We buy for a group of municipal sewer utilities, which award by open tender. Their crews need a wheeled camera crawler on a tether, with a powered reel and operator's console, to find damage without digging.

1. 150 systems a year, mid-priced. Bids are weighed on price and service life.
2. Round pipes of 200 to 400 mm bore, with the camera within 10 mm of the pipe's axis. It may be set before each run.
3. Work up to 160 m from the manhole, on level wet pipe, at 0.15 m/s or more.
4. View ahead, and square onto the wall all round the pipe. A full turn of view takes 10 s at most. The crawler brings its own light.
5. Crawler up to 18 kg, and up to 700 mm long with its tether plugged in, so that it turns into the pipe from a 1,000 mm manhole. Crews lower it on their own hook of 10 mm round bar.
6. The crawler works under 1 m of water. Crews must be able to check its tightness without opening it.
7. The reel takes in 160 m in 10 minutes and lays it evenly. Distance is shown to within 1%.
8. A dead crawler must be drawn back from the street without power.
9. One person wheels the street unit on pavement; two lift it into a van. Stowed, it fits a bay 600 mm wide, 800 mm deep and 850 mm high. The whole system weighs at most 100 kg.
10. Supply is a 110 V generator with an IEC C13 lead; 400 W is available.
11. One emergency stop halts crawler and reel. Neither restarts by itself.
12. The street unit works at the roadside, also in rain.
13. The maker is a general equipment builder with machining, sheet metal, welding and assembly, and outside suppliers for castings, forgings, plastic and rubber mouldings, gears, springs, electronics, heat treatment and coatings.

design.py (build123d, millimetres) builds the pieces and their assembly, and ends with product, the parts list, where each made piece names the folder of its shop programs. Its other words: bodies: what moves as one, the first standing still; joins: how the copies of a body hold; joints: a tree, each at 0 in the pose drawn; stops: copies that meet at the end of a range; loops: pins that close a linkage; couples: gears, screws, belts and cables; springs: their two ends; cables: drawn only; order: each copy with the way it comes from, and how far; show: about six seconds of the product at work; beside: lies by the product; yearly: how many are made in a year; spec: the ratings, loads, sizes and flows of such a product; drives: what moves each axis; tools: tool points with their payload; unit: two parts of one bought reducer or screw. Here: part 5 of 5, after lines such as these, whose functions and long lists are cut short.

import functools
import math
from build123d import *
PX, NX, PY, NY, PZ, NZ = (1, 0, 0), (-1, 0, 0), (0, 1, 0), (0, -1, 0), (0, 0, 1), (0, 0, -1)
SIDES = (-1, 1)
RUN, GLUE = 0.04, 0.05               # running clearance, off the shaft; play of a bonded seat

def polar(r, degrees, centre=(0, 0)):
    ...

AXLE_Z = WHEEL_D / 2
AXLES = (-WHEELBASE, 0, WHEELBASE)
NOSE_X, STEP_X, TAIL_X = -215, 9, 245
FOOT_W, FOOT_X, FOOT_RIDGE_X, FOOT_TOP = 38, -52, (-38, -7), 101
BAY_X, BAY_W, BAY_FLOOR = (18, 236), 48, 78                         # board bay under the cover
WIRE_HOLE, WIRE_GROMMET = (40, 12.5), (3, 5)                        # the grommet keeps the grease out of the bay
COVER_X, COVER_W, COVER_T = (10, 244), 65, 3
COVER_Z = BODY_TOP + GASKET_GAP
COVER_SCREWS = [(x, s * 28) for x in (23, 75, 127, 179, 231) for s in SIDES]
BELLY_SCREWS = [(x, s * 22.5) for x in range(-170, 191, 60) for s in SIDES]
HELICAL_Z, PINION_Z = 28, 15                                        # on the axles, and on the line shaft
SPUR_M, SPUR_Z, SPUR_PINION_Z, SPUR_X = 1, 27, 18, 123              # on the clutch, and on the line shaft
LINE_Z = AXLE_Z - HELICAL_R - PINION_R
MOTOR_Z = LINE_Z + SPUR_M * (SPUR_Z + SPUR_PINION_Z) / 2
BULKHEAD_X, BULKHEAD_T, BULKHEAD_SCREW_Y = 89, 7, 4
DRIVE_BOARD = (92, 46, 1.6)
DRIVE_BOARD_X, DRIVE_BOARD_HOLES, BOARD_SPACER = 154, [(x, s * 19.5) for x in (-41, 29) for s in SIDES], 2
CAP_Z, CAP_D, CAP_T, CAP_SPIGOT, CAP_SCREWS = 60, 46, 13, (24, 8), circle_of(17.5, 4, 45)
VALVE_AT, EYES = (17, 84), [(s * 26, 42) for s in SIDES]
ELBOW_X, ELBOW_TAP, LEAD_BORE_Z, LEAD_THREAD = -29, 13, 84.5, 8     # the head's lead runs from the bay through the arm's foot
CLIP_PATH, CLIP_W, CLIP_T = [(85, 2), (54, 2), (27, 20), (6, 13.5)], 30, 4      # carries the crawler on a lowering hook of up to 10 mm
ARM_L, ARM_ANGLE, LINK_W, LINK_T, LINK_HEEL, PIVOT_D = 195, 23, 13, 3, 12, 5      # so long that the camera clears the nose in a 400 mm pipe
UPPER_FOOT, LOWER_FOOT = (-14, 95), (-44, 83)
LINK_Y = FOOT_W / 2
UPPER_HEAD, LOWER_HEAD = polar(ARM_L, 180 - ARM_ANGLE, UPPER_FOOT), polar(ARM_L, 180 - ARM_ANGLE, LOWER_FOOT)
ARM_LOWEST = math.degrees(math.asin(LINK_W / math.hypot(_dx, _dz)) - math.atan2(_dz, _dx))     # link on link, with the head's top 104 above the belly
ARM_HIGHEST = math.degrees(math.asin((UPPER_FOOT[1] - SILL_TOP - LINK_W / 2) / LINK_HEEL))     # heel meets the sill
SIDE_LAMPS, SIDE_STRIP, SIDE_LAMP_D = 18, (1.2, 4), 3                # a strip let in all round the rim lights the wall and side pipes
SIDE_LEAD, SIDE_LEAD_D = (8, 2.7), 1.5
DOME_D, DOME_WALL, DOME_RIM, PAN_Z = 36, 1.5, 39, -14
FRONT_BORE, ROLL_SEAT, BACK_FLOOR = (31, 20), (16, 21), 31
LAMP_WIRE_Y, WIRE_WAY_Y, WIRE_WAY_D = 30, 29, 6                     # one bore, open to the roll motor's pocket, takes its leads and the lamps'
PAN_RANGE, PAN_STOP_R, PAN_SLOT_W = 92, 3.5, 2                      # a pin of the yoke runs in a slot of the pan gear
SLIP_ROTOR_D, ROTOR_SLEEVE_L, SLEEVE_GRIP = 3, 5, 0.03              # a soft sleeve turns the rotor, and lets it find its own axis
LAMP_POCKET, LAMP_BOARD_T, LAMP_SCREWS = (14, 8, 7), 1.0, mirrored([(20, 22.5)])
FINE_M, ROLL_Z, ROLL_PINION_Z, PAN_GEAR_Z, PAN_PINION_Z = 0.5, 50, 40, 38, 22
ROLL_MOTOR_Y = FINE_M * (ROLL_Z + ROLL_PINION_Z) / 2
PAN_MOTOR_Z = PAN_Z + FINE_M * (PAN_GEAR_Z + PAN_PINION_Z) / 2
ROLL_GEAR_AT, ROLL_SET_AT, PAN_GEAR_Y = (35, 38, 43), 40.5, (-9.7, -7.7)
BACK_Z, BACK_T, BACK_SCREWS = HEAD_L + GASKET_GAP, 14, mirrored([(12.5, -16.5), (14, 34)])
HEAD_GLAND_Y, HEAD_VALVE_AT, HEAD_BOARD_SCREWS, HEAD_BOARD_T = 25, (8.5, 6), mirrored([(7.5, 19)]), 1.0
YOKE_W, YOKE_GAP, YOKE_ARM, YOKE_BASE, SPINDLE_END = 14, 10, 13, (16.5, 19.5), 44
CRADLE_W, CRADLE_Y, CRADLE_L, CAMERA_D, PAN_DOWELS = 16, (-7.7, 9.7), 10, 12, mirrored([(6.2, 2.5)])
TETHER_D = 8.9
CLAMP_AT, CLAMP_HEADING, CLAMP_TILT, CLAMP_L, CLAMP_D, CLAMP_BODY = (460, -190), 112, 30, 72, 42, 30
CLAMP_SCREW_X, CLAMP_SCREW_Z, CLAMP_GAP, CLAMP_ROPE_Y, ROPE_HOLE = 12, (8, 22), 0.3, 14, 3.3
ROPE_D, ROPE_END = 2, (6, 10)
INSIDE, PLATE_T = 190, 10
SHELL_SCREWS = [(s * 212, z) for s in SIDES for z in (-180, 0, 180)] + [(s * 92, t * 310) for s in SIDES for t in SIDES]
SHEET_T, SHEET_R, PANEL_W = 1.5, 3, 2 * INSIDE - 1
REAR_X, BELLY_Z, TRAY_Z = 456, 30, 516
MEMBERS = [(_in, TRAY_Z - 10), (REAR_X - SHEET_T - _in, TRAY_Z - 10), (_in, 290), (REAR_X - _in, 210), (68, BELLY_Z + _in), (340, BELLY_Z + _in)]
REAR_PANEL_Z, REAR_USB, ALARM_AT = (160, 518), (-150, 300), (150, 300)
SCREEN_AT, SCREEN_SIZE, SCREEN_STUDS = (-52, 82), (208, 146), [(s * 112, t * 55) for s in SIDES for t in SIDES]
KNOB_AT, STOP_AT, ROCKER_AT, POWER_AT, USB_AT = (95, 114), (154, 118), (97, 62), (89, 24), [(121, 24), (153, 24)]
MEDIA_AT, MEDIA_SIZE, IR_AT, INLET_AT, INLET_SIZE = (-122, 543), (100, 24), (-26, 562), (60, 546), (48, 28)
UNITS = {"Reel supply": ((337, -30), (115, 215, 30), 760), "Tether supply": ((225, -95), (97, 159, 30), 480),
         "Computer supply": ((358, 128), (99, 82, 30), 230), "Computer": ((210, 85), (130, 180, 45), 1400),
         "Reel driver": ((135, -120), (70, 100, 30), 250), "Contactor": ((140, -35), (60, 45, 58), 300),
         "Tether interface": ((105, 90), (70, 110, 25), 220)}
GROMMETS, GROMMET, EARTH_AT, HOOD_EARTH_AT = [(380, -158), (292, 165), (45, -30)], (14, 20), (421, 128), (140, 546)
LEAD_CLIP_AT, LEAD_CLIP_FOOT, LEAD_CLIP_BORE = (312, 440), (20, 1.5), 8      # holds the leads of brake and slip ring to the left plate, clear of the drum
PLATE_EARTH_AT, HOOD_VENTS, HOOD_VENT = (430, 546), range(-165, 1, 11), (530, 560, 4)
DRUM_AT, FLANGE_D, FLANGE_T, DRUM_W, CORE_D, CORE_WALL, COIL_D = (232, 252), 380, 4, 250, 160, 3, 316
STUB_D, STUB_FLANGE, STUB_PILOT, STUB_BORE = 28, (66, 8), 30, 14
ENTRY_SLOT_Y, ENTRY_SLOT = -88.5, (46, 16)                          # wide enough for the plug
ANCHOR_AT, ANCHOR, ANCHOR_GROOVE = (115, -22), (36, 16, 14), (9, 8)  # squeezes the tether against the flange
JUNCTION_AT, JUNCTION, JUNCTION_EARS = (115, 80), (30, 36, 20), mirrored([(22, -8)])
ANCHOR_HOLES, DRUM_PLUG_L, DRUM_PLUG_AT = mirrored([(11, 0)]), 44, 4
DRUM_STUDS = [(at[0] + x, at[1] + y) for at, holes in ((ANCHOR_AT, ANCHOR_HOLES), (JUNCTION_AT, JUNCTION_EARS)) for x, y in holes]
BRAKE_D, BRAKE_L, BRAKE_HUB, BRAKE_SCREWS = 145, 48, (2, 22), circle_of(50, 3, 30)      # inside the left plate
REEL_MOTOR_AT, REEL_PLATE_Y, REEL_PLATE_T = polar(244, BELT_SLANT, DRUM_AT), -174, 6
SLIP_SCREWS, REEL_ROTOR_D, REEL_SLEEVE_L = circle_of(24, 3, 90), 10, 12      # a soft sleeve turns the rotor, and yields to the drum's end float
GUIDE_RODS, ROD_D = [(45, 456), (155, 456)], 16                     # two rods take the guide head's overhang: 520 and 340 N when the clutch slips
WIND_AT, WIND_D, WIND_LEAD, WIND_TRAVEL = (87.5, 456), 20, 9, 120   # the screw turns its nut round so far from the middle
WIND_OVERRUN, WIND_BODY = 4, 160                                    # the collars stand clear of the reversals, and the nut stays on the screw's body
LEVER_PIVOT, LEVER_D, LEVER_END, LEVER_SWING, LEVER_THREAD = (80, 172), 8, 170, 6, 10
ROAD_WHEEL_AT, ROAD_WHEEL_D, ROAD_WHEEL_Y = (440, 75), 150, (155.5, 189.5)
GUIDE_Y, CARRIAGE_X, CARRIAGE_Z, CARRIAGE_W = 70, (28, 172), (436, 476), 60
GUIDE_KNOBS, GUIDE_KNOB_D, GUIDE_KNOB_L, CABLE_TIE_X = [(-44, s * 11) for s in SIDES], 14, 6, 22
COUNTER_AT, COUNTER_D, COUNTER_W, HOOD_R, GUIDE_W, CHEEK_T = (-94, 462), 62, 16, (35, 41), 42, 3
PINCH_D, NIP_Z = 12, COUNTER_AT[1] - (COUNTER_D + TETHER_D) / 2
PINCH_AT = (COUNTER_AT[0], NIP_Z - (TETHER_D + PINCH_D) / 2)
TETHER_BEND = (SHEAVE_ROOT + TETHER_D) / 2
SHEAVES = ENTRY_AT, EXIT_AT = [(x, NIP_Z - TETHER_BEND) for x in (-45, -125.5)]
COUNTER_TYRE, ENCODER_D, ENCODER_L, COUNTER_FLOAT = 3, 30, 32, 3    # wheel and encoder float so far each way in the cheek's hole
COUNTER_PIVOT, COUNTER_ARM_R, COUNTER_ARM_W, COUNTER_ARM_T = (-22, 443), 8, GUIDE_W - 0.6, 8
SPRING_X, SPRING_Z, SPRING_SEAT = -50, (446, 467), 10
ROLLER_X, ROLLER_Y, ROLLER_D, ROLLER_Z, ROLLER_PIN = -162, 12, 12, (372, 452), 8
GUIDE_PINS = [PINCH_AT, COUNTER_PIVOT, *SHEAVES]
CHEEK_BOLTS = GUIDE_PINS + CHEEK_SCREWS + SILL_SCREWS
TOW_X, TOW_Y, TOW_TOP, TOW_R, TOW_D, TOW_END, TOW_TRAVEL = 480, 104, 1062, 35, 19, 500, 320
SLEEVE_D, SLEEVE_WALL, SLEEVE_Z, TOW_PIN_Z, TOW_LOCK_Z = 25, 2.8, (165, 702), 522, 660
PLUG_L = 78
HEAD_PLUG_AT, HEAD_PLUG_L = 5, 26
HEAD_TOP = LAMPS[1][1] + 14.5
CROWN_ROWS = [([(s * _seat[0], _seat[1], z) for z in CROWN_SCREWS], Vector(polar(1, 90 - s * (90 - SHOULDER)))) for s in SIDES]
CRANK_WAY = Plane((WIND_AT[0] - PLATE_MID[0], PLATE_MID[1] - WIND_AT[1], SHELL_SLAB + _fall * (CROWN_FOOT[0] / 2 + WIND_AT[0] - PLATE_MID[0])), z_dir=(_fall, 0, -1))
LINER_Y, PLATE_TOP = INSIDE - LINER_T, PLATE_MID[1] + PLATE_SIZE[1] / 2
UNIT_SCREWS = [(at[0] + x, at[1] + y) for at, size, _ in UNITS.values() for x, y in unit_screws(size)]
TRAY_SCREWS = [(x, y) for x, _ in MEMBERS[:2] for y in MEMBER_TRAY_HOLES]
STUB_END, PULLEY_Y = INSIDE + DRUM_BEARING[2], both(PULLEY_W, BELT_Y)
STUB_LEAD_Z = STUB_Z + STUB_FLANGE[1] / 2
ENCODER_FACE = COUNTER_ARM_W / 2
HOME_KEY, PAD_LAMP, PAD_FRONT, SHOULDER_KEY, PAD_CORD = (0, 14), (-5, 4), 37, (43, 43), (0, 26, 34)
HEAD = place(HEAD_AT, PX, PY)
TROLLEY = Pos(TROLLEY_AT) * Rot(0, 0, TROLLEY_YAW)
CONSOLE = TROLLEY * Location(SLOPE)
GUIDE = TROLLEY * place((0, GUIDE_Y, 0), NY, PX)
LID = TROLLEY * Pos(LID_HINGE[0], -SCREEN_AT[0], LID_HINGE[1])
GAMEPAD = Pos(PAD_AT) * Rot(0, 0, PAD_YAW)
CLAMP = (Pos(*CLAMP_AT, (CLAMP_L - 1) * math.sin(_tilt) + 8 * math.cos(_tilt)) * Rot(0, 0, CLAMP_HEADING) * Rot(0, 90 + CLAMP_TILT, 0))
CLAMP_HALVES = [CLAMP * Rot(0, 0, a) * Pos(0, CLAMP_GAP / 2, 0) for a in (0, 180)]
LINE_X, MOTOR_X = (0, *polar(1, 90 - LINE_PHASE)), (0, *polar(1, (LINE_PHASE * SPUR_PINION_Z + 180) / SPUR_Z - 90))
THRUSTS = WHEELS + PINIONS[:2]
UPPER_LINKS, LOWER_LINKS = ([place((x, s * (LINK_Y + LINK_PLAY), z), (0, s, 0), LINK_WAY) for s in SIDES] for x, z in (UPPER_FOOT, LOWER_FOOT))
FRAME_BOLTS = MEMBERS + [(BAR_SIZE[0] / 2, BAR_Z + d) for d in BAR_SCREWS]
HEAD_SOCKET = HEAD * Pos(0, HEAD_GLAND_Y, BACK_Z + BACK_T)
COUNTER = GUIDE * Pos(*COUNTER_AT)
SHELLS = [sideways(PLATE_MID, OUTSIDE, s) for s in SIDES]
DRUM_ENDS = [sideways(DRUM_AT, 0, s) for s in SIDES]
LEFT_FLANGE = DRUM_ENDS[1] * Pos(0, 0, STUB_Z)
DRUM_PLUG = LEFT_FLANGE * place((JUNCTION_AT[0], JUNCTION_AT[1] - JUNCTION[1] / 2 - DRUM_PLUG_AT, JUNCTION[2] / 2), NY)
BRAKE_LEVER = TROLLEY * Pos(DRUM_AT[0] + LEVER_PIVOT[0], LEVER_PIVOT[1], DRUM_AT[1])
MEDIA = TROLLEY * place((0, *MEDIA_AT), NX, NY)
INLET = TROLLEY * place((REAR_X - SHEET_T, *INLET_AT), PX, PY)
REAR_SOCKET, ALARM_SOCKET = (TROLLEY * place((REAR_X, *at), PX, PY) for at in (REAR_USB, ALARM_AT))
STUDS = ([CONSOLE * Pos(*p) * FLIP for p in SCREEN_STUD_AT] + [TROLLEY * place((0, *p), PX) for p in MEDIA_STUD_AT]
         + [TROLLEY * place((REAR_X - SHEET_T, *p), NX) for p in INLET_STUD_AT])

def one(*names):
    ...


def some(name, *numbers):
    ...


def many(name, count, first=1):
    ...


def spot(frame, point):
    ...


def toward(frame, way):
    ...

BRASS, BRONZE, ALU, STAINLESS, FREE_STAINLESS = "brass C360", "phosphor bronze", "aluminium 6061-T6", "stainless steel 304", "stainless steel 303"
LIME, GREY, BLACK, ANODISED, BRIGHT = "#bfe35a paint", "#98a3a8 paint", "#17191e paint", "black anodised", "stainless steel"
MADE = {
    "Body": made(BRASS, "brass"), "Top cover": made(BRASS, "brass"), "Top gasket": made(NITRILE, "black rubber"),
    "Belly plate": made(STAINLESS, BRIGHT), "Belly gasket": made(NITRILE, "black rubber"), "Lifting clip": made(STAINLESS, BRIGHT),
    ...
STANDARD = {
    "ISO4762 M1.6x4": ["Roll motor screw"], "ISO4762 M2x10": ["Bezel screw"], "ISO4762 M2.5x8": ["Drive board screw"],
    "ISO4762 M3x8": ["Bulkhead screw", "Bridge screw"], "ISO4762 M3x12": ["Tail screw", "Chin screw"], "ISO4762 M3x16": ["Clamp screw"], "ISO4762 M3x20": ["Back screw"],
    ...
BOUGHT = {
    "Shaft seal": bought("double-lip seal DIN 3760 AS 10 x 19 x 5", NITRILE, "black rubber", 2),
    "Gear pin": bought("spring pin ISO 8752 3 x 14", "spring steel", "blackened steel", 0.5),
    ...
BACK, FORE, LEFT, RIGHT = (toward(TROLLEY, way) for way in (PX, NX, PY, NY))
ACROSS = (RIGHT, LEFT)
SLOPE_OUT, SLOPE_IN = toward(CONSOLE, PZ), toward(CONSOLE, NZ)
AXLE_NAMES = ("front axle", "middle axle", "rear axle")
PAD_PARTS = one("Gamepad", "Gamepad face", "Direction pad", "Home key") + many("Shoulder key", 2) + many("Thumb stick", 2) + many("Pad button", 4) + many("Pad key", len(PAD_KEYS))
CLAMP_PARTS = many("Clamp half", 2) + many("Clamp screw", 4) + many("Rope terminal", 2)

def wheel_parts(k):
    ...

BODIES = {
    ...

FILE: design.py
    "crawler": one("Body", "Bulkhead", "Gear plate", "Drive motor", "Drive clutch", "Wire grommet", "Belly gasket", "Belly plate", "Heat pad", "Drive board", "Top gasket", "Top cover", "Lead elbow", "Bore plug",
                   "Lifting clip", "Tail cap", "Tail O-ring", "Tether socket", "Tether plug", "Test valve") + ["Test valve-2"]
    + many("Axle bush", 6) + many("Shaft seal", 6) + many("Thrust bearing", len(THRUSTS)) + many("Bearing block", 3) + many("Block screw", 6) + many("Drive motor screw", 4)
    + many("Bulkhead screw", 2) + many("Gear plate screw", 2) + many("Belly screw", len(BELLY_SCREWS)) + many("Board spacer", 4) + many("Drive board screw", 4)
    + many("Cover screw", len(COVER_SCREWS)) + many("Clip screw", 2) + many("Clip nut", 2)
    + many("Tail screw", 4) + many("Rope eye", 2) + many("Pivot screw", 2) + many("Arm clamp washer", 2) + many("Arm clamp screw", 2) + CLAMP_PARTS,
    **{name: [f"{piece}-{k}" for piece in ("Axle", "Helical gear", "Gear pin")] + many("Thrust bearing race", 2, 2 * k - 1) + wheel_parts(2 * k - 1) + wheel_parts(2 * k)
       for k, name in enumerate(AXLE_NAMES, 1)},
    "line shaft": one("Line shaft", "Spur pinion") + many("Helical pinion", 3) + many("Gear pin", 4, 4) + many("Thrust bearing race", 2, 7),
    "drive rotor": one("Drive motor shaft", "Drive clutch hub", "Drive clutch shaft", "Spur gear") + ["Gear pin-8"],
    "upper arm": many("Upper link", 2) + one("Link tie") + many("Tie screw", 2) + many("Pivot bush", 2, 3),
    "lower arm": many("Lower link", 2) + ["Link tie-2"] + many("Tie screw", 2, 3) + some("Pivot bush", 1, 2, 5, 6),
    "head": one("Head housing", "Bezel gasket", "Lens seat", "Bezel", "Dome", "Dome O-ring", "Side lamps", "Access plug", "Lamp board", "Bearing retainer", "Roll motor",
                "Head slip ring", "Back gasket", "Head back", "Head socket", "Head plug", "Head board")
    + many("Lamp lens", 4) + many("Bezel screw", 6) + many("Crown screw", 6) + many("Lamp board screw", 2) + many("Roll bearing", 2) + many("Retainer screw", 2) + many("Roll motor screw", 2)
    + many("Chin screw", 2) + many("Back screw", 2) + many("Head board spacer", 2) + many("Head board screw", 2) + many("Pivot screw", 4, 3) + ["Test valve-3"],
    "yoke": one("Yoke", "Roll spindle", "Roll gear", "Roll set screw", "Home magnet", "Pan motor", "Pan motor set screw", "Pan stop pin", "Head slip ring rotor", "Rotor sleeve", "Lead bush") + many("Roll bearing inner", 2),
    "roll rotor": one("Roll motor shaft", "Roll pinion") + ["Roll set screw-2"],
    "camera": one("Cradle", "Camera", "Pan gear") + many("Pan pin", 2) + many("Pan gear dowel", 2),
    "pan rotor": one("Pan motor shaft", "Pan pinion"),
    "drum": one("Drum core", "Wound tether", "Drive stub", "Drum stub", "Key", "Drum pulley", "Pulley screw", "Reel slip ring rotor", "Reel rotor sleeve", "Brake rotor", "Brake key", "Brake circlip")
    + one("Tether anchor", "Junction box", "Drum plug") + many("Drum stud", len(DRUM_STUDS)) + many("Drum stud nut", len(DRUM_STUDS))
    + many("Drum flange", 2) + many("Stub screw", 8) + many("Tie rod", 4) + many("Tie nut", 8) + many("Drum bearing inner", 2),
    "reel rotor": one("Reel motor shaft", "Reel clutch hub", "Reel clutch armature", "Motor pulley") + ["Key-2", "Pulley screw-2"],
    "brake lever": one("Brake lever", "Brake knob"),
    "wind screw": one("Wind screw", "Wind pulley", "Wind key", "Wind circlip") + many("Wind bearing inner", 2) + ["Pulley screw-3"],
    "guide head": one("Carriage", "Wind nut", "Counter housing", "Counter spring", "Encoder box", "Box grommet", "Roller bridge", "Cable tie") + many("Carriage bush", 2) + many("Roller sill", 2)
    + many("Guide arm", 2) + many("Guide arm screw", 8) + many("Guide knob", 2) + many("Cheek", 2) + many("Guide pin", len(GUIDE_PINS)) + many("Cheek screw", 2 * len(CHEEK_BOLTS))
    + many("Box screw", 2) + many("Roller pin", 2) + many("Roller screw", 2) + many("Sill screw", 2) + many("Bridge screw", 2),
    "counter arm": one("Counter arm", "Encoder") + many("Encoder screw", 3),
    "counter wheel": one("Counter wheel", "Counter tyre", "Counter set screw", "Encoder shaft"),
    "pinch roller": one("Pinch roller"), "entry sheave": ["Sheave-1"], "exit sheave": ["Sheave-2"], "right roller": ["Guide roller-1"], "left roller": ["Guide roller-2"],
    "right wheel": ["Transport wheel-1"], "left wheel": ["Transport wheel-2"],
    "tow handle": one("Tow handle", "Tow grip") + many("Tow stop pin", 2),
    "screen cover": one("Screen cover", "Hinge flap", "Cover bumper") + many("Flap screw", 3),
}


def hinge(name, base, at, axis, moves=None, **more):
    return {"name": name, "type": "hinge", "on": base, "moves": moves or name, "at": list(at), "axis": list(axis), **more}


def trolley_spot(at, y=0):
    return spot(TROLLEY, (at[0], y, at[1]))


ARM_RANGE = [round(ARM_LOWEST - ARM_ANGLE, 2), round(ARM_HIGHEST - ARM_ANGLE, 2)]
WIND_RANGE, LID_SHUT = [s * (WIND_TRAVEL + WIND_OVERRUN) - GUIDE_Y for s in SIDES], 226.76
COUNTER_SWING = round(math.degrees((COUNTER_FLOAT - RUN) / math.dist(COUNTER_AT, COUNTER_PIVOT)), 2)
JOINTS = [
    {"name": "travel", "type": "slide", "on": "trolley", "moves": "crawler", "at": [0, 0, AXLE_Z], "axis": list(NX), "range": [0, 600], "loose": True},
    *[hinge(name, "crawler", (x, 0, AXLE_Z), NY) for name, x in zip(AXLE_NAMES, AXLES)],
    hinge("line shaft", "crawler", (0, 0, LINE_Z), PX),
    hinge("drive rotor", "crawler", (BULKHEAD_X, 0, MOTOR_Z), PX),
    hinge("lift", "crawler", (UPPER_FOOT[0], 0, UPPER_FOOT[1]), PY, "upper arm", range=ARM_RANGE, holds_by=["Arm clamp washer-1", "Upper link-1"]),
    hinge("lower arm", "crawler", (LOWER_FOOT[0], 0, LOWER_FOOT[1]), PY),
    hinge("head level", "upper arm", (UPPER_HEAD[0], 0, UPPER_HEAD[1]), PY, "head"),
    hinge("camera rotation", "head", spot(HEAD, (0, 0, ROLL_SEAT[1] + 5)), PX, "yoke"),
    hinge("roll rotor", "head", spot(HEAD, (0, ROLL_MOTOR_Y, BACK_FLOOR)), PX),
    hinge("camera pan", "yoke", spot(HEAD, (0, 0, PAN_Z)), PZ, "camera", range=[-PAN_RANGE, PAN_RANGE]),
    hinge("pan rotor", "yoke", spot(HEAD, (0, PAN_GEAR_Y[1], PAN_MOTOR_Z)), PZ),
    hinge("drum", "trolley", trolley_spot(DRUM_AT), RIGHT),
    hinge("reel rotor", "trolley", trolley_spot(REEL_MOTOR_AT, REEL_PLATE_Y), RIGHT),
    hinge("wind screw", "trolley", trolley_spot(WIND_AT), RIGHT),
    hinge("brake lever", "trolley", spot(BRAKE_LEVER, (0, 0, 0)), NZ, range=[0, LEVER_SWING], holds_by=["Drum brake-1", "Brake lever-1"]),
    {"name": "level wind", "type": "slide", "on": "trolley", "moves": "guide head", "at": trolley_spot(GUIDE_RODS[0], GUIDE_Y), "axis": LEFT, "range": WIND_RANGE},
    hinge("counter arm", "guide head", trolley_spot(COUNTER_PIVOT, GUIDE_Y), LEFT, range=[-COUNTER_SWING, COUNTER_SWING], holds_by="load"),      # it rides on the tether
    hinge("counter wheel", "counter arm", trolley_spot(COUNTER_AT, GUIDE_Y), LEFT),
    hinge("pinch roller", "guide head", trolley_spot(PINCH_AT, GUIDE_Y), RIGHT),
    *[hinge(f"{name} sheave", "guide head", trolley_spot(at, GUIDE_Y), RIGHT) for name, at in zip(("entry", "exit"), SHEAVES)],
    *[hinge(f"{name} roller", "guide head", trolley_spot((ROLLER_X, sum(ROLLER_Z) / 2), GUIDE_Y + s * ROLLER_Y), PZ) for name, s in zip(("right", "left"), SIDES)],
    *[hinge(f"{name} wheel", "trolley", trolley_spot(ROAD_WHEEL_AT, s * sum(ROAD_WHEEL_Y) / 2), LEFT) for name, s in zip(("right", "left"), SIDES)],
    {"name": "tow handle", "type": "slide", "on": "trolley", "moves": "tow handle", "at": trolley_spot((TOW_X, TOW_LOCK_Z), TOW_Y), "axis": list(PZ), "range": [-TOW_TRAVEL, 0],
     "holds_by": ["Tow lock screw-1", "Tow handle-1"]},
    hinge("screen cover", "trolley", spot(LID, (0, 0, 0)), RIGHT, range=[0, LID_SHUT], holds_by=["Hinge base-1", "Hinge flap-1"]),
]


def joined(how, firsts, seconds):
    return [[a, b, how] for a, b in zip(firsts, seconds * len(firsts) if len(seconds) == 1 else seconds)]


JOINS = (
    joined("press", many("Shaft seal", 6), one("Body")) + joined("press", many("Gear pin", 8), many("Helical gear", 3) + many("Helical pinion", 3) + one("Spur pinion", "Spur gear"))
    + joined("press", many("Pivot bush", 6), many("Lower link", 2) + many("Upper link", 2) + many("Lower link", 2)) + joined("press", many("Carriage bush", 2), one("Carriage"))
    + joined("press", many("Handle post", 4), some("Carry bar", 1, 1, 2, 2)) + joined("press", many("Tow stop pin", 2), one("Tow handle"))
    + joined("press", many("Panel stud", len(STUDS)), one("Console")) + joined("press", many("Drum stud", len(DRUM_STUDS)), ["Drum flange-2"])
    + joined("snap", one("Crank plug", "Brake circlip", "Wind circlip"), one("Left shell", "Drum stub", "Wind screw")) + joined("clamp", many("Crank clip", 2), one("Crank")) + joined("tie", one("Cable tie"), one("Guide arm"))
    + joined("snap", many("Grommet", len(GROMMETS)), one("Tray")) + joined("snap", one("Feed switch", "Box grommet", "Wire grommet"), one("Console", "Encoder box", "Body"))
    + joined("press", one("Rotor sleeve", "Head slip ring rotor", "Reel rotor sleeve", "Reel slip ring rotor"), one("Roll spindle", "Rotor sleeve", "Drum stub", "Reel rotor sleeve"))
    + joined("press", one("Lead bush"), one("Roll spindle"))
    # retaining compound in round seats
    + joined("glue", many("Axle bush", 6), one("Body")) + joined("glue", many("Lock collar", 2), many("Tow sleeve", 2))
    + joined("glue", one("Roll spindle", "Pan motor shaft", "Wind nut"), one("Yoke", "Pan pinion", "Carriage"))
    + joined("glue", one("Camera") + many("Pan pin", 2) + many("Pan gear dowel", 2), one("Cradle")) + joined("glue", many("Pan gear dowel", 2), one("Pan gear"))
    + joined("glue", one("Home magnet", "Head slip ring", "Pan stop pin"), one("Roll gear", "Head back", "Yoke"))
    # bonded rubber and pads
    + joined("glue", many("Tyre", 6), many("Wheel hub", 6))
    + joined("glue", one("Tow grip", "Cover bumper", "Counter tyre"), one("Tow handle", "Screen cover", "Counter wheel"))
    + joined("glue", many("Board spacer", 4) + one("Heat pad"), one("Body")) + joined("glue", many("Head board spacer", 2), one("Head back")) + joined("glue", one("Lead clip"), one("Left plate"))
    # sealant where a hole passes through a sealed wall
    + joined("glue", many("Lamp lens", 4), one("Lens seat")) + joined("glue", many("Clip nut", 2) * 2, some("Top cover", 1, 1) + many("Clip screw", 2)) + joined("glue", one("Access plug", "Side lamps"), one("Head housing"))
    + joined("glue", one("Bore plug"), one("Body"))
    # thread lock on screws that turn or shake
    + joined("glue", many("Arm clamp screw", 2) + many("Pivot screw", 2) + many("Block screw", 6), one("Body"))
    + joined("glue", many("Pivot screw", 4, 3), some("Head back", 1, 1) + some("Head housing", 1, 1)) + joined("glue", many("Drive motor screw", 4), one("Drive motor"))
    + joined("glue", many("Bulkhead screw", 2), one("Bulkhead")) + joined("glue", many("Gear plate screw", 2), one("Gear plate"))
    + joined("glue", many("Stub screw", 4), one("Drive stub")) + joined("glue", many("Stub screw", 4, 5), one("Drum stub"))
    + joined("glue", many("Pulley screw", 3) + many("Roll set screw", 2) + one("Counter set screw"), one("Drum pulley", "Motor pulley", "Wind pulley", "Roll gear", "Roll pinion", "Counter wheel"))
)


def put(copies, way=None, travel=30, **more):
    return {"put": [copies] if isinstance(copies, str) else copies, **({"from": list(way), "travel": travel} if way else {}), **more}


def group(name, *steps):
    return {"group": name, "steps": [s for step in steps for s in (step if isinstance(step, list) else [step])]}


def each_side(name, count, ways=(NY, PY), travel=30, first=1):
    """Copies that alternate between the two sides."""
    return [put(some(name, *range(first + k, first + count, 2)), way, travel) for k, way in enumerate(ways)]

def thrust(*numbers):
    return some("Thrust bearing", *numbers) + some("Thrust bearing race", *numbers)


PIN_WAY = [-v for v in LINE_X]
CRAWLER_ORDER = [
    group("line",
          put("Line shaft-1"), put("Spur pinion-1", PX, 70), put("Helical pinion-2", NX, 190), put(thrust(8), NX, 170), put("Bearing block-2", NX, 160),
          put("Bearing block-1", NX, 50), put(thrust(7), NX, 40), put("Helical pinion-1", NX), put(some("Gear pin", 4, 5, 7), PIN_WAY)),
    group("drive",
          put("Bulkhead-1"), put(one("Drive motor", "Drive motor shaft"), NX, 40), put(one("Drive clutch", "Drive clutch hub", "Drive clutch shaft"), PX, 40),
          put(many("Drive motor screw", 4), PX, 40), put("Spur gear-1", PX), put("Gear pin-8", MOTOR_X),
          put("@line", NZ), put("Gear plate-1", PX, 60), put("Helical pinion-3", PX, 50), put("Gear pin-6", PIN_WAY), put("Bearing block-3", PX)),
    group("top", put("Top cover-1"), put("Lifting clip-1", PZ), put(many("Clip screw", 2), PZ), put(many("Clip nut", 2), NZ)),
    group("tail", put("Tail cap-1"), put("Tail O-ring-1", NX, 15), put("Tether socket-1", PX)),
    *[group(f"wheel {k}", put(f"Wheel hub-{k}"), put(f"Tyre-{k}", way, 40), put(f"Hub face-{k}", way), put(many("Hub screw", 4, 4 * k - 3), way))
      for k, way in enumerate((NY, PY) * 3, 1)],
    group("cradle", put("Cradle-1"), put("Camera-1", NX), put("Pan gear-1", NZ), put(many("Pan gear dowel", 2), NZ)),
    group("spindle", put("Roll spindle-1"), put("Lead bush-1", NX)),
    group("gimbal", put("Yoke-1"), put("@spindle", PX), put("Pan pinion-1", NX), put(one("Pan motor", "Pan motor shaft"), PZ), put("Pan motor set screw-1", NY),
          put("@cradle", NX), each_side("Pan pin", 2, (NZ, PZ)), put("Pan stop pin-1", NZ), put("Rotor sleeve-1", PX)),
    group("roll drive", put("Bearing retainer-1"), put(one("Roll motor", "Roll motor shaft"), NX), put(many("Roll motor screw", 2), PX),
          put("Roll pinion-1", PX), put("Roll set screw-2", PY)),
    group("bezel", put("Bezel-1"), put("Lens seat-1", PX), put("Dome-1", PX), put(many("Lamp lens", 4), PX), put("Bezel gasket-1", PX)),
    group("back", put("Head back-1"), put(one("Head socket") + ["Test valve-3"], PX), put(many("Head board spacer", 2), NX), put("Head board-1", NX), put(many("Head board screw", 2), NX),
          put(one("Head slip ring", "Head slip ring rotor"), NX)),
    group("head", put("Head housing-1"), *[put([f"Roll bearing-{k}", f"Roll bearing inner-{k}"], PX, 40) for k in (1, 2)], put("@roll drive", PX, 50),
          put(many("Retainer screw", 2), PX), put("@gimbal", NX, 60), put("Roll gear-1", PX), put("Home magnet-1", PX),
          put("Roll set screw-1", PY), put("Access plug-1", PY), put("Back gasket-1", PX), put("@back", PX), put(many("Chin screw", 2) + many("Back screw", 2), PX),
          # the slip ring's leads are soldered to camera and pan motor while the front is still open
          put("Side lamps-1", NX), put("Lamp board-1", NX), put(many("Lamp board screw", 2), NX), put("Dome O-ring-1", NX, 40), put("@bezel", NX, 40), put(many("Bezel screw", 6), NX),
          *[put(many("Crown screw", 3, first), toward(HEAD, tuple(out))) for first, (_, out) in zip((1, 4), CROWN_ROWS)]),
    group("clamp", put("Clamp half-1"), put("Clamp half-2", toward(CLAMP, NY)), put(many("Clamp screw", 2), toward(CLAMP, PY)), put(many("Clamp screw", 2, 3), toward(CLAMP, NY)),
          put(many("Rope terminal", 2), toward(CLAMP, NZ))),
    *[group(f"{name.lower()} {k}", put(f"{name}-{k}"), put(some("Pivot bush", *(k + n for n in bushes)), way))
      for name, bushes in (("Lower link", (0, 4)), ("Upper link", (2,))) for k, way in enumerate((NY, PY), 1)],
    group("crawler",
          put("Body-1"), each_side("Axle bush", 6), put(many("Helical gear", 3), NZ, 60), put(thrust(*range(1, 7)), NZ, 60), put(many("Axle", 3), NY, 110),
          put(many("Gear pin", 3), NZ, 60), each_side("Shaft seal", 6, travel=40), put("Wire grommet-1", PZ),
          put("@drive", NZ, 70), put(many("Block screw", 6), NZ, 40), put(many("Bulkhead screw", 2) + many("Gear plate screw", 2), PZ),
          put("Belly gasket-1", NZ), put("Belly plate-1", NZ), put(many("Belly screw", len(BELLY_SCREWS)), NZ),
          put("@tail", PX), put(many("Tail screw", 4), PX), put(one("Test valve") + many("Rope eye", 2), PX), put("Test valve-2", NY), put("Lead elbow-1", PZ), put("Bore plug-1", NX),
          put(many("Board spacer", 4) + one("Heat pad"), PZ), put("Drive board-1", PZ), put(many("Drive board screw", 4), PZ),
          put("Top gasket-1", PZ), put("@top", PZ), put(many("Cover screw", len(COVER_SCREWS)), PZ),
          put("@lower link 1", NY), put("@lower link 2", PY), each_side("Pivot screw", 2), put("Link tie-2", PZ), each_side("Tie screw", 2, first=3),
          put("@upper link 1", NY), put("@upper link 2", PY), each_side("Arm clamp washer", 2), each_side("Arm clamp screw", 2), put("Link tie-1", PZ), each_side("Tie screw", 2),
          put("@head", NX, 80), each_side("Pivot screw", 4, first=3), put("Head plug-1", PX, 12),
          [put(f"@wheel {k}", way, 40) for k, way in enumerate((NY, PY) * 3, 1)], each_side("Wheel washer", 6), each_side("Wheel nut", 6), put("Tether plug-1", PX)),
]
TROLLEY_ORDER = [
    group("drum end 1", put("Drum flange-1"), put("Drive stub-1", RIGHT), put(many("Stub screw", 4), LEFT)),
    group("drum end 2", put("Drum flange-2"), put(many("Drum stud", len(DRUM_STUDS)), RIGHT), put("Drum stub-1", LEFT), put(many("Stub screw", 4, 5), RIGHT),
          put("Reel rotor sleeve-1", LEFT), put("Brake key-1", BACK, 10)),
    group("drum", put("Drum core-1"), put("@drum end 1", RIGHT), put("@drum end 2", LEFT), put(many("Tie rod", 4), RIGHT, 300), put(many("Tie nut", 4), RIGHT),
          put(many("Tie nut", 4, 5), LEFT), put("Junction box-1", LEFT), put(many("Drum stud nut", 2, 3), LEFT),
          # the tether's plug is passed out through the flange's slot and plugged in; the anchor is closed over the tether, which is then wound on
          put("Drum plug-1", PZ, 12), put("Tether anchor-1", LEFT), put(many("Drum stud nut", 2), LEFT), put("Wound tether-1", in_place="wound")),
    group("reel drive", put("Motor plate-1"), put(one("Reel motor", "Reel motor shaft"), LEFT, 50), put(many("Reel motor screw", 4), RIGHT),
          put(one("Reel clutch", "Reel clutch hub", "Reel clutch armature"), RIGHT, 50), put(many("Reel clutch screw", 4), RIGHT), put(many("Motor spacer", 3), RIGHT)),
    group("level wind", put("Carriage-1"), put(many("Carriage bush", 2), RIGHT, 70), put(one("Wind screw", "Wind nut"), RIGHT, 200),
          put(many("Cross rod", 2), RIGHT, 200), each_side("Collar", 2, ACROSS, 50), put(many("Collar screw", 2), NZ)),
    group("road axle", put("Cross rod-3"), each_side("Collar", 2, ACROSS, 60, 3), put(many("Collar screw", 2, 3), NZ), each_side("Transport wheel", 2, ACROSS, 50)),
    *[group(f"roller {k}", put(f"Roller sill-{k}"), put(f"Roller pin-{k}", PZ), put(f"Sill screw-{k}", NZ), put(f"Guide roller-{k}", PZ, 100)) for k in (1, 2)],
    group("counter wheel", put("Counter wheel-1"), put("Counter tyre-1", LEFT)),
    group("encoder box", put("Encoder box-1"), put("Box grommet-1", BACK, 12)),
    group("right cheek", put("Cheek-1"), put("Guide pin-1", LEFT), put("Cheek screw-1", RIGHT), put("@encoder box", RIGHT), put(many("Box screw", 2), LEFT)),
    group("counter arm", put("Counter arm-1"), put(one("Encoder", "Encoder shaft"), RIGHT, 50), put(many("Encoder screw", 3), LEFT), put("@counter wheel", LEFT, 40), put("Counter set screw-1", BACK)),
    group("guide head", put("Counter housing-1"), put("Roller bridge-1", NZ), put(many("Bridge screw", 2), NZ), put("Counter spring-1", NZ), put("@counter arm", NZ, 50),
          put("@right cheek", RIGHT, 60), put(many("Guide pin", len(GUIDE_PINS) - 1, 2), LEFT, 50), put("@roller 1", FORE, 50), put(many("Cheek screw", len(CHEEK_BOLTS) - 1, 2), RIGHT),
          put(one("Pinch roller") + many("Sheave", 2), LEFT, 50), put("@roller 2", LEFT, 50), put("Cheek-2", LEFT), put(many("Cheek screw", len(CHEEK_BOLTS), len(CHEEK_BOLTS) + 1), LEFT),
          put(many("Roller screw", 2) + many("Guide knob", 2), PZ)),
    group("tray", put("Tray-1"), put(many("Grommet", len(GROMMETS)), PZ), put(one(*UNITS), PZ, 70), put(many("Unit screw", len(UNIT_SCREWS)) + one("Earth stud"), NZ), put("Earth nut-1", PZ)),
    group("screen cover", put("Screen cover-1"), put(one("Hinge flap", "Hinge base"), NZ), put(many("Flap screw", 3) + one("Cover bumper"), NZ)),
    group("console", put("Console-1"), put(many("Panel stud", 4), SLOPE_OUT), put(many("Panel stud", 2, 5), FORE), put(many("Panel stud", 2, 7) + ["Earth stud-2"], BACK), put("Earth nut-2", FORE),
          put("Control plate-1", SLOPE_OUT), put(one("Stop button", "Speed knob", "Power button", "Feed switch") + many("USB socket", 2), SLOPE_OUT, 60),
          put(many("Ring nut", 5), SLOPE_IN, 50), put("Infrared receiver-1", FORE), put("Receiver nut-1", BACK, 15),
          put("@screen cover", PZ), put(many("Hinge screw", 3), NZ),
          put("Media panel-1", BACK, 12), put(many("Stud nut", 2, 5), BACK, 10), put("Mains inlet-1", FORE), put(many("Stud nut", 2, 7), FORE),
          put("Touchscreen-1", SLOPE_IN), put(many("Stud nut", 4), SLOPE_IN)),
    *[group(f"carry handle {k}", put(f"Carry bar-{k}"), put(f"Handle post-{2 * k - 1}", FORE), put(f"Handle post-{2 * k}", BACK)) for k in (1, 2)],
    group("rear panel", put("Rear panel-1"), put(["USB socket-3", "Alarm socket-1"], BACK, 40), put(many("Ring nut", 2, 6), FORE),
          put(many("Crank clip", 2), BACK), put(many("Crank clip screw", 2), BACK), put(many("Crank clip nut", 2), FORE)),
    group("left shell", put("Left shell-1"), put("Crank plug-1", toward(SHELLS[1] * Location(CRANK_WAY), NZ), 10)),
    group("tow bar", put("Tow handle-1"), put("Tow grip-1", along="Tow handle-1")),
    put("Right plate-1"), put(one("Drum bearing", "Drum bearing inner"), LEFT), put(one("Wind bearing", "Wind bearing inner"), LEFT),
    put("@reel drive", LEFT, 100), put(many("Motor plate washer", 3), RIGHT), put(many("Motor plate screw", 3), RIGHT, 40),
    put("@drum", LEFT, 400), put(one("Drum brake", "Brake rotor", "Brake lever"), LEFT, 60), put("Brake circlip-1", LEFT, 40),
    put("@level wind", LEFT, 400), put("@road axle", LEFT, 400), put(many("Cross member", len(MEMBERS)) + one("Cross bar"), LEFT, 400), put(many("Frame screw", len(FRAME_BOLTS)) + many("Rod screw", 3), RIGHT),
    put(["Drum bearing-2", "Drum bearing inner-2"], LEFT), put(["Wind bearing-2", "Wind bearing inner-2"], LEFT, 40), put("Wind circlip-1", LEFT, 40), put("Left plate-1", LEFT, 40),
    put(many("Frame screw", len(FRAME_BOLTS), len(FRAME_BOLTS) + 1) + many("Rod screw", 3, 4) + many("Brake screw", 3), LEFT),
    # the slip ring's leads are drawn through the stub to the junction box, which the plate's rear window leaves open
    put(one("Reel slip ring", "Reel slip ring rotor"), LEFT), put(many("Slip ring screw", 3), LEFT), put("Lead clip-1", RIGHT, 15),
    put(many("Key", 2) + one("Wind key"), BACK, 10), put(one("Drum pulley", "Motor pulley", "Wind pulley"), RIGHT), put(many("Pulley screw", 3), PZ, 50), put("Belt-1", in_place="wound"),
    put("@guide head", FORE, 100), *[put(f"Guide arm-{k}", path=[[0, 0, 4], [70 * v for v in way]]) for k, way in enumerate(ACROSS, 1)],
    put(many("Guide arm screw", 8), PZ), put("Cable tie-1", in_place="tied"),
    put("Front panel-1", FORE, 400), put(many("Panel screw", 2), FORE), put(many("Panel screw", 2, 3) + many("Foot", 2), NZ),
    put("@tray", PZ, 200), put(many("Tray screw", len(TRAY_SCREWS)), PZ), put(many("Console liner", 2), PZ, 180), *each_side("Earth screw", 2, ACROSS[::-1], 12),
    put("@carry handle 1", PZ, 100), put("@carry handle 2", PZ, 100), put(many("Post screw", 4), RIGHT), put(many("Post screw", 4, 5), LEFT),
    put("@console", PZ, 300), put(many("Panel screw", 4, 5), FORE), put("@rear panel", BACK, 60), put(many("Panel screw", 4, 9), BACK), put("Brake knob-1", BACK),
    put(many("Tow bracket", 2), BACK), put(many("Bracket screw", 4), BACK), put(many("Tow sleeve", 2), PZ, 560), *each_side("Sleeve screw", 4, ACROSS),
    put(many("Lock collar", 2), PZ, 60), put("@tow bar", PZ, 220), put(many("Tow stop pin", 2), BACK), put(many("Tow lock screw", 2), BACK), put("Crank-1", BACK, 50),
    *[step for k, (shell, way) in enumerate(zip(("Side shell-1", "@left shell"), ACROSS)) for n in [len(SHELL_SCREWS)] for step in
      (put(many("Shell spacer", n, k * n + 1), way), put(shell, way, 80), put(many("Shell screw", n, k * n + 1), way, 50))],
]
ORDER = TROLLEY_ORDER + CRAWLER_ORDER + [put("@crawler", NX, 100), put("@clamp", FORE, 100), put(PAD_PARTS, PZ, 80)]


def run(body, frame, *points):
    return [(body, Vector(spot(frame, p))) for p in points]


def cable(d, finish, *runs):
    stations = [s for r in runs for s in r]
    at = [p for _, p in stations]
    ways = [(b - p).normalized() if a is None else (p - a).normalized() if b is None else ((b - p).normalized() + (p - a).normalized()).normalized()
            for a, p, b in zip([None] + at, at, at[1:] + [None])]
    return {"d": d, "finish": finish, "through": [[body, [round(v, 2) for v in p], [round(v, 3) for v in w]] for (body, p), w in zip(stations, ways)]}


def inside(*points):
    return run("trolley", TROLLEY, *points)


def terminal(name, offset=0):
    """Down from the loom above the tray onto a unit's terminal strip."""
    (x, y), (w, _, h), _ = UNITS[name]
    return inside((x - w / 2 + 4, y + offset, LOOM_Z), (x - w / 2 + 4, y + offset, TRAY_Z + SHEET_T + h - 10))


def behind(frame, at, depth):
    """From the back of a panel fitting."""
    return run("trolley", frame, (*at, -depth), (*at, -depth - 12))


def clipped(x, y):
    """Down from the loom through the tray's grommet and the left plate's clip, behind the level wind; x and y are the lead's place in the bundle."""
    (gx, gy), (cx, cz), cy = GROMMETS[1], LEAD_CLIP_AT, INSIDE - LEAD_CLIP_FOOT[1] - LEAD_CLIP_BORE / 2
    way = [(gx - 25, gy - 25, LOOM_Z), (gx, gy, 560), (gx, gy, 535), (gx, gy, 505), (cx, cy, cz + 25), (cx, cy, cz + 10), (cx, cy, cz - 10)]
    return inside(*[(a + x, b + y, z) for a, b, z in way])


def loom(a, b, d=4, finish="black rubber"):
    return cable(d, finish, a, b)


LOOM_Z, TETHER, WORLD = 590, "#a5e58a plastic", Pos()
BOARD_TOP = BAY_FLOOR + BOARD_SPACER + DRIVE_BOARD[2] + 3
DRIVE_PLUGS = {"power": (40, 7.5), "signals": (42, -7.5), "motor": (-40, 9), "head": (-14, -17)}      # on the drive board
_plug = {name: (DRIVE_BOARD_X + x, y, BOARD_TOP) for name, (x, y) in DRIVE_PLUGS.items()}
ENCODER_COIL = [(x, 30 - 2.5 * k, z) for k in range(21) for x, z in [polar(9, 270 + 90 * k, (GROMMETS[2][0], 501))]]      # stretches with the level wind
HEAD_PADS = BACK_Z - 1 - HEAD_BOARD_T
HEAD_COIL = [(52 + 2 * k, n - 7 - k / 4, y - LINK_Y) for k in range(33) for y, n in [polar(4.5, 90 + 90 * k)]]      # eight heat-set turns lie along the arm
PAN_LOOP = [(*polar(5.5, -45 * k, (0, -3)), 12.2 - 0.8 * k) for k in range(8)]      # a loose turn about the roll axis, behind the pan motor
ENTRY_WRAP, EXIT_WRAP = 3, 50      # degrees of the tether on its sheaves
OVER_SHEAVES = [(x, GUIDE_Y, z) for at, turns in ((ENTRY_AT, (-ENTRY_WRAP, 0)), (EXIT_AT, (0, EXIT_WRAP / 2, EXIT_WRAP))) for a in turns for x, z in [polar(TETHER_BEND, 90 + a, at)]]
_in_drum, _on_flange, _bend = -FLANGE_T - TETHER_D / 2, TETHER_D / 2, ANCHOR_AT[1] - ANCHOR[1] / 2 - ENTRY_SLOT_Y
INNER_END = [(-36, -77, _in_drum), (-20, -85, _in_drum), (0, ENTRY_SLOT_Y, -FLANGE_T / 2), (24, ENTRY_SLOT_Y, _on_flange),
             *[(*polar(_bend, a, (ANCHOR_AT[0] - _bend, ENTRY_SLOT_Y + _bend)), _on_flange) for a in (-90, -60, -30, 0)], (ANCHOR_AT[0], ANCHOR_AT[1] + ANCHOR[1] / 2, _on_flange)]
# Supply rails
#   mains 110 V 4 A: inlet with switch and fuse -> computer supply, and through the contactor -> reel and tether supplies; earth -> studs on tray, console and side plates
#   12 V 4 A (computer supply): computer, touchscreen, gas alarm, and contactor coil through the gas alarm's socket and the stop button, which so cut reel and crawler and close the brake;
#     the coil holds itself in, and after a stop or a mains failure only the power button pulls it in again
#   24 V 14 A (reel supply): reel driver -> reel motor (5.5 A when the clutch slips), reel clutch (0.4 A) and drum brake (1.5 A);
#     speed knob, feed switch and the brake's release switch are its inputs, and the computer stops it at both ends of the counted tether
#   36 V 4 A (tether supply): tether interface -> reel slip ring -> junction box -> two cores of the tether (4.4 ohms there and back, 26 V left at full load) -> drive board
#     drive board: H-bridge -> drive motor (pulsed to 24 V, 2.2 A, limited to 3 A, fused 4 A); step-downs 17 V and 5 V, 0.5 A each -> head lead
#     head board: 5 V -> camera, H-bridges -> roll motor and pan motor (0.1 A each), home sensor; 17 V, dimmed -> lamp board (0.1 A) and side lamps (0.12 A)
#     video has the tether's coax to itself, and commands its twisted pair
#   5 V from the computer: gamepad, USB sockets, distance encoder, infrared receiver; power button and media panel are its inputs
CABLES = [
    cable(TETHER_D, TETHER,
          run("guide head", TROLLEY, (DRUM_AT[0], GUIDE_Y, DRUM_AT[1] + (COIL_D + TETHER_D) / 2), *OVER_SHEAVES[:2], (COUNTER_AT[0], GUIDE_Y, NIP_Z), *OVER_SHEAVES[2:]),
          inside((-170, GUIDE_Y, 391), (-190, 62, 356), (-205, 38, 306), (-198, -4, 255), (-178, -72, 219), (-155, -142, 187), (-128, -195, 145)),
          run("crawler", CLAMP, (-28, 0, -52), (0, 0, -12), (0, 0, 20), (0, 0, CLAMP_L)),
          run("crawler", WORLD, (428, -88, 14), (420, -38, 38), (390, -4, 56), (TAIL_X + CAP_T + 12 + PLUG_L + 8, 0, CAP_Z), (TAIL_X + CAP_T + 12 + PLUG_L, 0, CAP_Z))),
    # two equal wire ropes from the strain clamp to the tail, shorter than the tether so that the plug stays slack
    *[cable(ROPE_D, BRIGHT, run("crawler", half, (0, CLAMP_ROPE_Y, -ROPE_END[0]), (0, CLAMP_ROPE_Y, 46), (0, CLAMP_ROPE_Y, CLAMP_L - 5)), run("crawler", WORLD, *way, (TAIL_X + 8, *eye)))
      for half, eye, way in zip(CLAMP_HALVES, EYES, ([(420, -80, 42), (394, -28, 68), (335, -20, 66)], [(420, -88, 30), (372, -30, 66), (325, 10, 72)]))],
    # crawler
    *[cable(3.5, colour, run("crawler", WORLD, (TAIL_X + CAP_T - 12, 2 * s, CAP_Z), (228, 2 * s, CAP_Z), (212, 6 * s, 76), (207, _plug[plug][1], BOARD_TOP), _plug[plug]))
      for s, plug, colour in zip(SIDES, ("signals", "power"), ("black plastic", "red plastic"))],
    cable(3, "red plastic", run("crawler", WORLD, _plug["motor"], (104, 4, 87), (52, 12.5, 86), (*WIRE_HOLE, 81), (*WIRE_HOLE, 73), (35, 13, 68), (24, 11.5, 66.5))),
    cable(3, "black rubber", run("crawler", WORLD, _plug["head"], (124, -14, 88), (100, -14, 86), (55, -10, LEAD_BORE_Z), (30, -1, LEAD_BORE_Z), (BAY_X[0], 0, LEAD_BORE_Z),
                                 (ELBOW_X + 9, 0, LEAD_BORE_Z - 1), (ELBOW_X + 1, 0, LEAD_BORE_Z + 3), (ELBOW_X, 0, FOOT_TOP - 8))),
    # coiled lead of the head: 300 mm of cord, of which the raised arm draws out 180
    cable(3, "#6b6a5c plastic", run("crawler", WORLD, (ELBOW_X - 20, 0, FOOT_TOP + 6), (ELBOW_X - 26, 0, FOOT_TOP + 7)), run("upper arm", UPPER_LINKS[0], *HEAD_COIL),
          run("head", HEAD_SOCKET, (0, 0, HEAD_PLUG_AT + HEAD_PLUG_L + 4), (0, 0, HEAD_PLUG_AT + HEAD_PLUG_L))),
    # head
    cable(3, "black rubber", run("head", HEAD, (0, HEAD_GLAND_Y, BACK_Z + BACK_T - 6), (0, HEAD_GLAND_Y, BACK_Z + 3), (0, HEAD_GLAND_Y, BACK_Z - 1))),
    cable(1.4, "red plastic", run("head", HEAD, (0, 32, HEAD_PADS), (1.5, 33, 44), (4.5, 35.3, 40), (4.5, 35.3, 35), (4.4, 35.1, 31), (2.3, 32.8, 29.5), (0.3, 30.4, 28), (0, LAMP_WIRE_Y, 24), (0, LAMP_WIRE_Y, 20),
                                  (0, LAMP_WIRE_Y, LAMP_POCKET[2]))),
    cable(1, "red plastic", run("head", HEAD, (SIDE_LEAD[0], HEAD_TOP - SIDE_STRIP[0], SIDE_LEAD[1]), (SIDE_LEAD[0], 34, SIDE_LEAD[1]), (6.5, 31.5, 4), (3, 30, 5), (1.3, LAMP_WIRE_Y, LAMP_POCKET[2] - LAMP_BOARD_T))),
    cable(1, "blue plastic", run("head", HEAD, (8, 28, HEAD_PADS), (7.6, 30.5, 44), (6.9, 34.2, 40), (6.9, 34.3, 35), (6.6, 34, 31), (4.3, 31.5, 29.5), (2, 29.2, 28), (1.6, 29, 24), (1.5, 29.4, 15),
                                 (1, ROLL_MOTOR_Y + 5, 11))),
    cable(1.6, "yellow plastic", run("head", HEAD, (0, 4, BACK_Z + 4), (0, 9, BACK_Z + 4), (0, 13, BACK_Z + 2), (0, 14, BACK_Z - 1))),
    # the camera's lead is 85 mm long, of which full pan takes 60
    cable(1.4, "yellow plastic", run("yoke", HEAD, (0, -1, SPINDLE_END - ROTOR_SLEEVE_L), (0, -1, 20), (1.4, -0.6, 15.4), *PAN_LOOP, (7.5, -2.5, 4), (8, -3, -0.5)),
          run("camera", HEAD, (5, -2, PAN_Z + 10), (1.2, -0.5, PAN_Z + 8), (0, 0, PAN_Z + CRADLE_L / 2))),
    cable(1, "blue plastic", run("yoke", HEAD, (0.8, 0.8, SPINDLE_END - ROTOR_SLEEVE_L), (0.8, 0.8, 18), (0.5, 1, 10), (0, 1.5, PAN_MOTOR_Z + 3))),
    # trolley: mains
    *[loom(behind(INLET, (x, 0), 30), terminal(name, offset), 6) for x, name, offset in ((-11, "Contactor", -10), (0, "Computer supply", -20))],
    cable(3, "#8cb42c plastic", behind(INLET, (11, 0), 30), inside((412, 82, 552), (419, 100, 540), (EARTH_AT[0], EARTH_AT[1] - 2, TRAY_Z + 8))),
    cable(3, "#8cb42c plastic", inside((EARTH_AT[0], EARTH_AT[1] + 2, TRAY_Z + 8), (426, 138, 536), (438, 144, 546), (REAR_X - 9, HOOD_EARTH_AT[0] + 2, HOOD_EARTH_AT[1]))),
    *[cable(3, "#8cb42c plastic", inside((EARTH_AT[0] + 2, EARTH_AT[1], TRAY_Z + 8), *way, (PLATE_EARTH_AT[0], s * (LINER_Y - 2), PLATE_EARTH_AT[1])))
      for s, way in zip(SIDES, ([(430, 112, 528), (432, 90, 527), (432, 0, 526), (432, -135, 526), (431, -174, 542)], [(425, 155, 530), (429, 174, 544)]))],
    *[loom(terminal("Contactor", a)[::-1], terminal(name, b), 6) for a, name, b in ((-3, "Reel supply", -60), (4, "Tether supply", -50))],
    # trolley: 12 V and signals
    *[loom(behind(CONSOLE, STOP_AT, 44), terminal(name, offset), 3, "red plastic") for name, offset in (("Contactor", 11), ("Computer supply", 0))],
    loom(terminal("Computer supply", 10)[::-1], terminal("Contactor", 13), 2),
    # the stop circuit's way out to the gas alarm and back
    cable(3, "red plastic", behind(ALARM_SOCKET, (0, 0), 26), inside((411, 151, 320), (408, 158, 430), (392, 163, 480), (330, 167, 492), (304, 166, 495), (297, 165, 505), (296.5, 165, 516), (296.5, 165, 530), (297, 164, 560)),
          terminal("Computer supply", 30)),
    loom(behind(CONSOLE, POWER_AT, 27) + inside((85, -70, LOOM_Z)), terminal("Contactor", 8), 3, "red plastic"),
    loom(terminal("Computer", -10)[::-1], terminal("Reel driver", 38), 3),
    loom(terminal("Computer supply", 20)[::-1], terminal("Computer", 70)),
    loom(behind(CONSOLE, SCREEN_AT, 24), terminal("Computer", 40), 6),
    *[loom(behind(CONSOLE, at, depth) + inside((90, -60, LOOM_Z)), terminal("Computer", offset), 3) for at, depth, offset in ((POWER_AT, 27, -70), (USB_AT[0], 25, -60), (USB_AT[1], 25, -50))],
    loom(behind(MEDIA, (0, 0), 24) + inside((70, -90, 580)), terminal("Computer", -40), 6),
    loom(inside((12, *IR_AT), (30, *IR_AT), (90, 10, 585)), terminal("Computer", -30), 2),
    loom(terminal("Tether interface", 30)[::-1], terminal("Computer", 10)),
    cable(4, "black rubber", behind(REAR_SOCKET, (0, 0), 26), inside((432, -146, 340), (446, -140, 440), (447, -142, 476), (436, -146, 488), (410, -150, 492), (GROMMETS[0][0] + 3, GROMMETS[0][1] + 3, 508), (GROMMETS[0][0] + 3, GROMMETS[0][1] + 3, 540), (340, -100, LOOM_Z)),
          terminal("Computer", -20)),
    cable(3, "black rubber", run("counter arm", COUNTER, (0, 0, ENCODER_FACE + ENCODER_L)), run("guide head", GUIDE, (COUNTER_AT[0] + 12, COUNTER_AT[1], 62), (COUNTER_AT[0] + 34, COUNTER_AT[1], 62), (-30, 478, 40), (0, 481, 26), (CABLE_TIE_X, 481, 24.7), (34, 486, 30)),
          run("guide head", TROLLEY, *ENCODER_COIL[:10]), inside(*ENCODER_COIL[10:], (GROMMETS[2][0] + 2, -28, 499), (*GROMMETS[2], 512), (*GROMMETS[2], 540)), terminal("Computer", 0)),
    # trolley: reel
    loom(terminal("Reel supply", -90)[::-1], terminal("Reel driver", -35), 6, "red plastic"),
    *[loom(behind(CONSOLE, at, depth), terminal("Reel driver", offset), 3) for at, depth, offset in ((KNOB_AT, 29, 30), (ROCKER_AT, 16, 20))],
    cable(6, "red plastic", terminal("Reel driver", -20)[::-1], inside((330, -150, 570), (GROMMETS[0][0] - 3, GROMMETS[0][1], 540), (GROMMETS[0][0] - 3, GROMMETS[0][1], 510), (378, -135, 497), (384, -90, 494), (REEL_MOTOR_AT[0], -30, 494), (REEL_MOTOR_AT[0], 0, REEL_MOTOR_AT[1] + 38.5))),
    cable(3, "blue plastic", terminal("Reel driver", -8)[::-1], inside((335, -156, 562), (GROMMETS[0][0] + 3, GROMMETS[0][1] - 3, 540), (GROMMETS[0][0] + 3, GROMMETS[0][1] - 3, 508), (387, -172, 499), (REEL_MOTOR_AT[0], -183, 490), (REEL_MOTOR_AT[0], -184, REEL_MOTOR_AT[1] + 31))),
    # the brake's coil, and its release switch
    *[cable(d, colour, terminal("Reel driver", 5 + 6 * k)[::-1], clipped(3 * k - 1.5, -1.5),
            inside((298, 181 - 4 * k, 402), (248, 173 - 5 * k, 372), (DRUM_AT[0], 170 - 5 * k, 345), (DRUM_AT[0], 170 - 5 * k, DRUM_AT[1] + BRAKE_D / 2)))
      for k, (d, colour) in enumerate(((3, "blue plastic"), (2.5, "black plastic")))],
    # trolley: tether feed
    loom(terminal("Tether supply", 50)[::-1], terminal("Tether interface", -30), 4, "red plastic"),
    cable(4, "black rubber", terminal("Tether interface", 10)[::-1], clipped(0, 1.8), inside((300, 186, 405), (278, 195, 388), (250, 207, 366), (232, 212, 330), (232, 214, 264))),
    cable(3.5, "black rubber", run("drum", DRUM_ENDS[1], (0, 0, STUB_END - REEL_SLEEVE_L), (0, -4.5, 156), (0, -4.5, 144), (0, -1, 136), (0, STUB_BORE / 2, STUB_LEAD_Z), (0, STUB_FLANGE[0] / 2, STUB_LEAD_Z)),
          run("drum", LEFT_FLANGE, (6, 60, 3), (30, 84, 3), (70, JUNCTION_AT[1] + 9, 8), (JUNCTION_AT[0] - JUNCTION[0] / 2, JUNCTION_AT[1] + 9, JUNCTION[2] / 2))),
    cable(TETHER_D, TETHER, run("drum", LEFT_FLANGE, *INNER_END), run("drum", DRUM_PLUG, (0, 0, DRUM_PLUG_L + 2), (0, 0, DRUM_PLUG_L))),
    cable(3.5, "black rubber", run("trolley", GAMEPAD, (0, PAD_CORD[1] + 9, PAD_CORD[2]), (1, 44, 32), (7, 58, 18)), run("trolley", WORLD, (240, -218, 3), (288, -233, 2), (332, -283, 2), (404, -276, 2), (470, -262, 2), (520, -232, 2), (602, -248, 2), (710, -221, 2), (774, -241, 2)),
          inside((388, -215, 2), (500, -215, 4), (530, -195, 120), (510, -160, 270), (REAR_X + 25, *REAR_USB), (REAR_X, *REAR_USB))),
]
RUN_OUT = 360
product = {
    "name": "Sewer inspection crawler with powered reel",
    "yearly": 150,
    "pieces": {**{name: {"folder": name.lower().replace(" ", "_"), **what} for name, what in MADE.items()},
               **{name: {"bought": size, **({"material": STAINLESS} if size.startswith("ISO") else {})} for size, names in STANDARD.items() for name in names}, **BOUGHT},
    "bodies": BODIES,
    "joins": JOINS,
    "joints": JOINTS,
    "loops": [{"between": ["lower arm", "head"], "at": [LOWER_HEAD[0], 0, LOWER_HEAD[1]], "axis": list(PY)}],
    "stops": [{"joint": "lift", "at": ARM_RANGE[0], "between": ["Upper link-1", "Lower link-1"]}, {"joint": "lift", "at": ARM_RANGE[1], "between": ["Upper link-1", "Body-1"]},
              *[{"joint": "camera pan", "at": s * PAN_RANGE, "between": ["Pan gear-1", "Pan stop pin-1"]} for s in SIDES],
              *[{"joint": "counter arm", "at": s * COUNTER_SWING, "between": ["Encoder-1", "Cheek-1"]} for s in SIDES],
              *[{"joint": "level wind", "at": at, "between": ["Carriage-1", f"Collar-{k}"]} for k, at in enumerate(WIND_RANGE, 1)],
              *[{"joint": "brake lever", "at": at, "between": ["Brake lever-1", "Rear panel-1"]} for at in (0, LEVER_SWING)],
              *[{"joint": "tow handle", "at": at, "between": ["Tow stop pin-1", "Tow sleeve-1"]} for at in (-TOW_TRAVEL, 0)],
              {"joint": "screen cover", "at": 0, "between": ["Cover bumper-1", "Console-1"]}, {"joint": "screen cover", "at": LID_SHUT, "between": ["Screen cover-1", "Console-1"]}],
    "couples": [{"follows": "line shaft", "drive": "middle axle", "ratio": -HELICAL_Z / PINION_Z, "between": ["Helical pinion-2", "Helical gear-2"]},
                {"follows": "front axle", "drive": "line shaft", "ratio": -PINION_Z / HELICAL_Z, "between": ["Helical gear-1", "Helical pinion-1"]},
                {"follows": "rear axle", "drive": "line shaft", "ratio": -PINION_Z / HELICAL_Z, "between": ["Helical gear-3", "Helical pinion-3"]},
                {"follows": "drive rotor", "drive": "line shaft", "ratio": -SPUR_PINION_Z / SPUR_Z, "between": ["Spur gear-1", "Spur pinion-1"]},
                {"follows": "roll rotor", "drive": "camera rotation", "ratio": -ROLL_Z / ROLL_PINION_Z, "between": ["Roll pinion-1", "Roll gear-1"]},
                {"follows": "pan rotor", "drive": "camera pan", "ratio": -PAN_GEAR_Z / PAN_PINION_Z, "between": ["Pan pinion-1", "Pan gear-1"]},
                {"follows": "reel rotor", "drive": "drum", "between": ["Motor pulley-1", "Drum pulley-1"], "belt": "Belt-1"},
                {"follows": "wind screw", "drive": "drum", "between": ["Wind pulley-1", "Drum pulley-1"], "belt": "Belt-1"},
                {"follows": "level wind", "drive": "wind screw", "ratio": -WIND_LEAD / 360, "between": ["Wind nut-1", "Wind screw-1"], "unit": True}],

    "springs": [{"copy": "Counter spring-1", "from": ["guide head", spot(GUIDE, (SPRING_X, SPRING_Z[1], 0))], "to": ["counter arm", spot(GUIDE, (SPRING_X, SPRING_Z[0], 0))]}],
    # wheels: 6 N m, geared down 1.24:1, less gear and seal losses gives 77 N at 0.21 m/s
    # drum: the clutch slips at 88 N of pull when it is full and 160 N on the first layer, before the trolley can tip
    "drives": [{"joint": "middle axle", "by": one("Drive motor", "Drive motor shaft"), "rated": 4.4, "peak": 6, "speed": 210},
               {"joint": "camera rotation", "by": one("Roll motor", "Roll motor shaft"), "rated": 0.17, "peak": 0.3, "speed": 57},
               {"joint": "camera pan", "by": one("Pan motor", "Pan motor shaft"), "rated": 0.045, "peak": 0.08, "speed": 55},
               {"joint": "drum", "by": one("Reel motor", "Reel motor shaft"), "rated": 12, "peak": 13.5, "speed": 240, "brake": True}],
    "tools": [{"on": "Camera-1", "at": spot(HEAD, (0, 0, PAN_Z - 13)), "payload_kg": 0}],
    "cables": CABLES,
    "order": ORDER,
    "beside": PAD_PARTS + CLAMP_PARTS,
    "show": [{"light": True, "seconds": 0.3},
             {"move": {"lift": 25}, "seconds": 1},
             {"move": {"travel": RUN_OUT, "middle axle": round(math.degrees(RUN_OUT / AXLE_Z)), "drum": round(math.degrees(2 * RUN_OUT / COIL_D)),
                       "counter wheel": round(math.degrees(2 * RUN_OUT / COUNTER_D))}, "seconds": 1.8, "steady": True},
             {"move": {"camera pan": 90}, "seconds": 0.8},
             {"move": {"camera rotation": 360}, "seconds": 1.6},
             {"move": {"camera pan": -60, "lift": 0}, "seconds": 0.8},
             {"move": {"travel": 0, "middle axle": 0, "drum": 0, "counter wheel": 0, "camera pan": 0}, "seconds": 1.8}],
    "spec": {"grams": 90000, "volts": 110, "watts": 400,
             "loads": [{"on": "Lifting clip-1", "newtons": 160, "way": list(PZ), "at": [CLIP_PATH[2][0], 0, COVER_Z + COVER_T + CLIP_PATH[2][1]]},
                       *[{"on": eye, "newtons": 120, "way": list(PX)} for eye in many("Rope eye", 2)], *[{"on": bar, "newtons": 370, "way": list(PZ)} for bar in many("Carry bar", 2)],
                       {"joint": "drum", "newton_metres": 35}]},
}
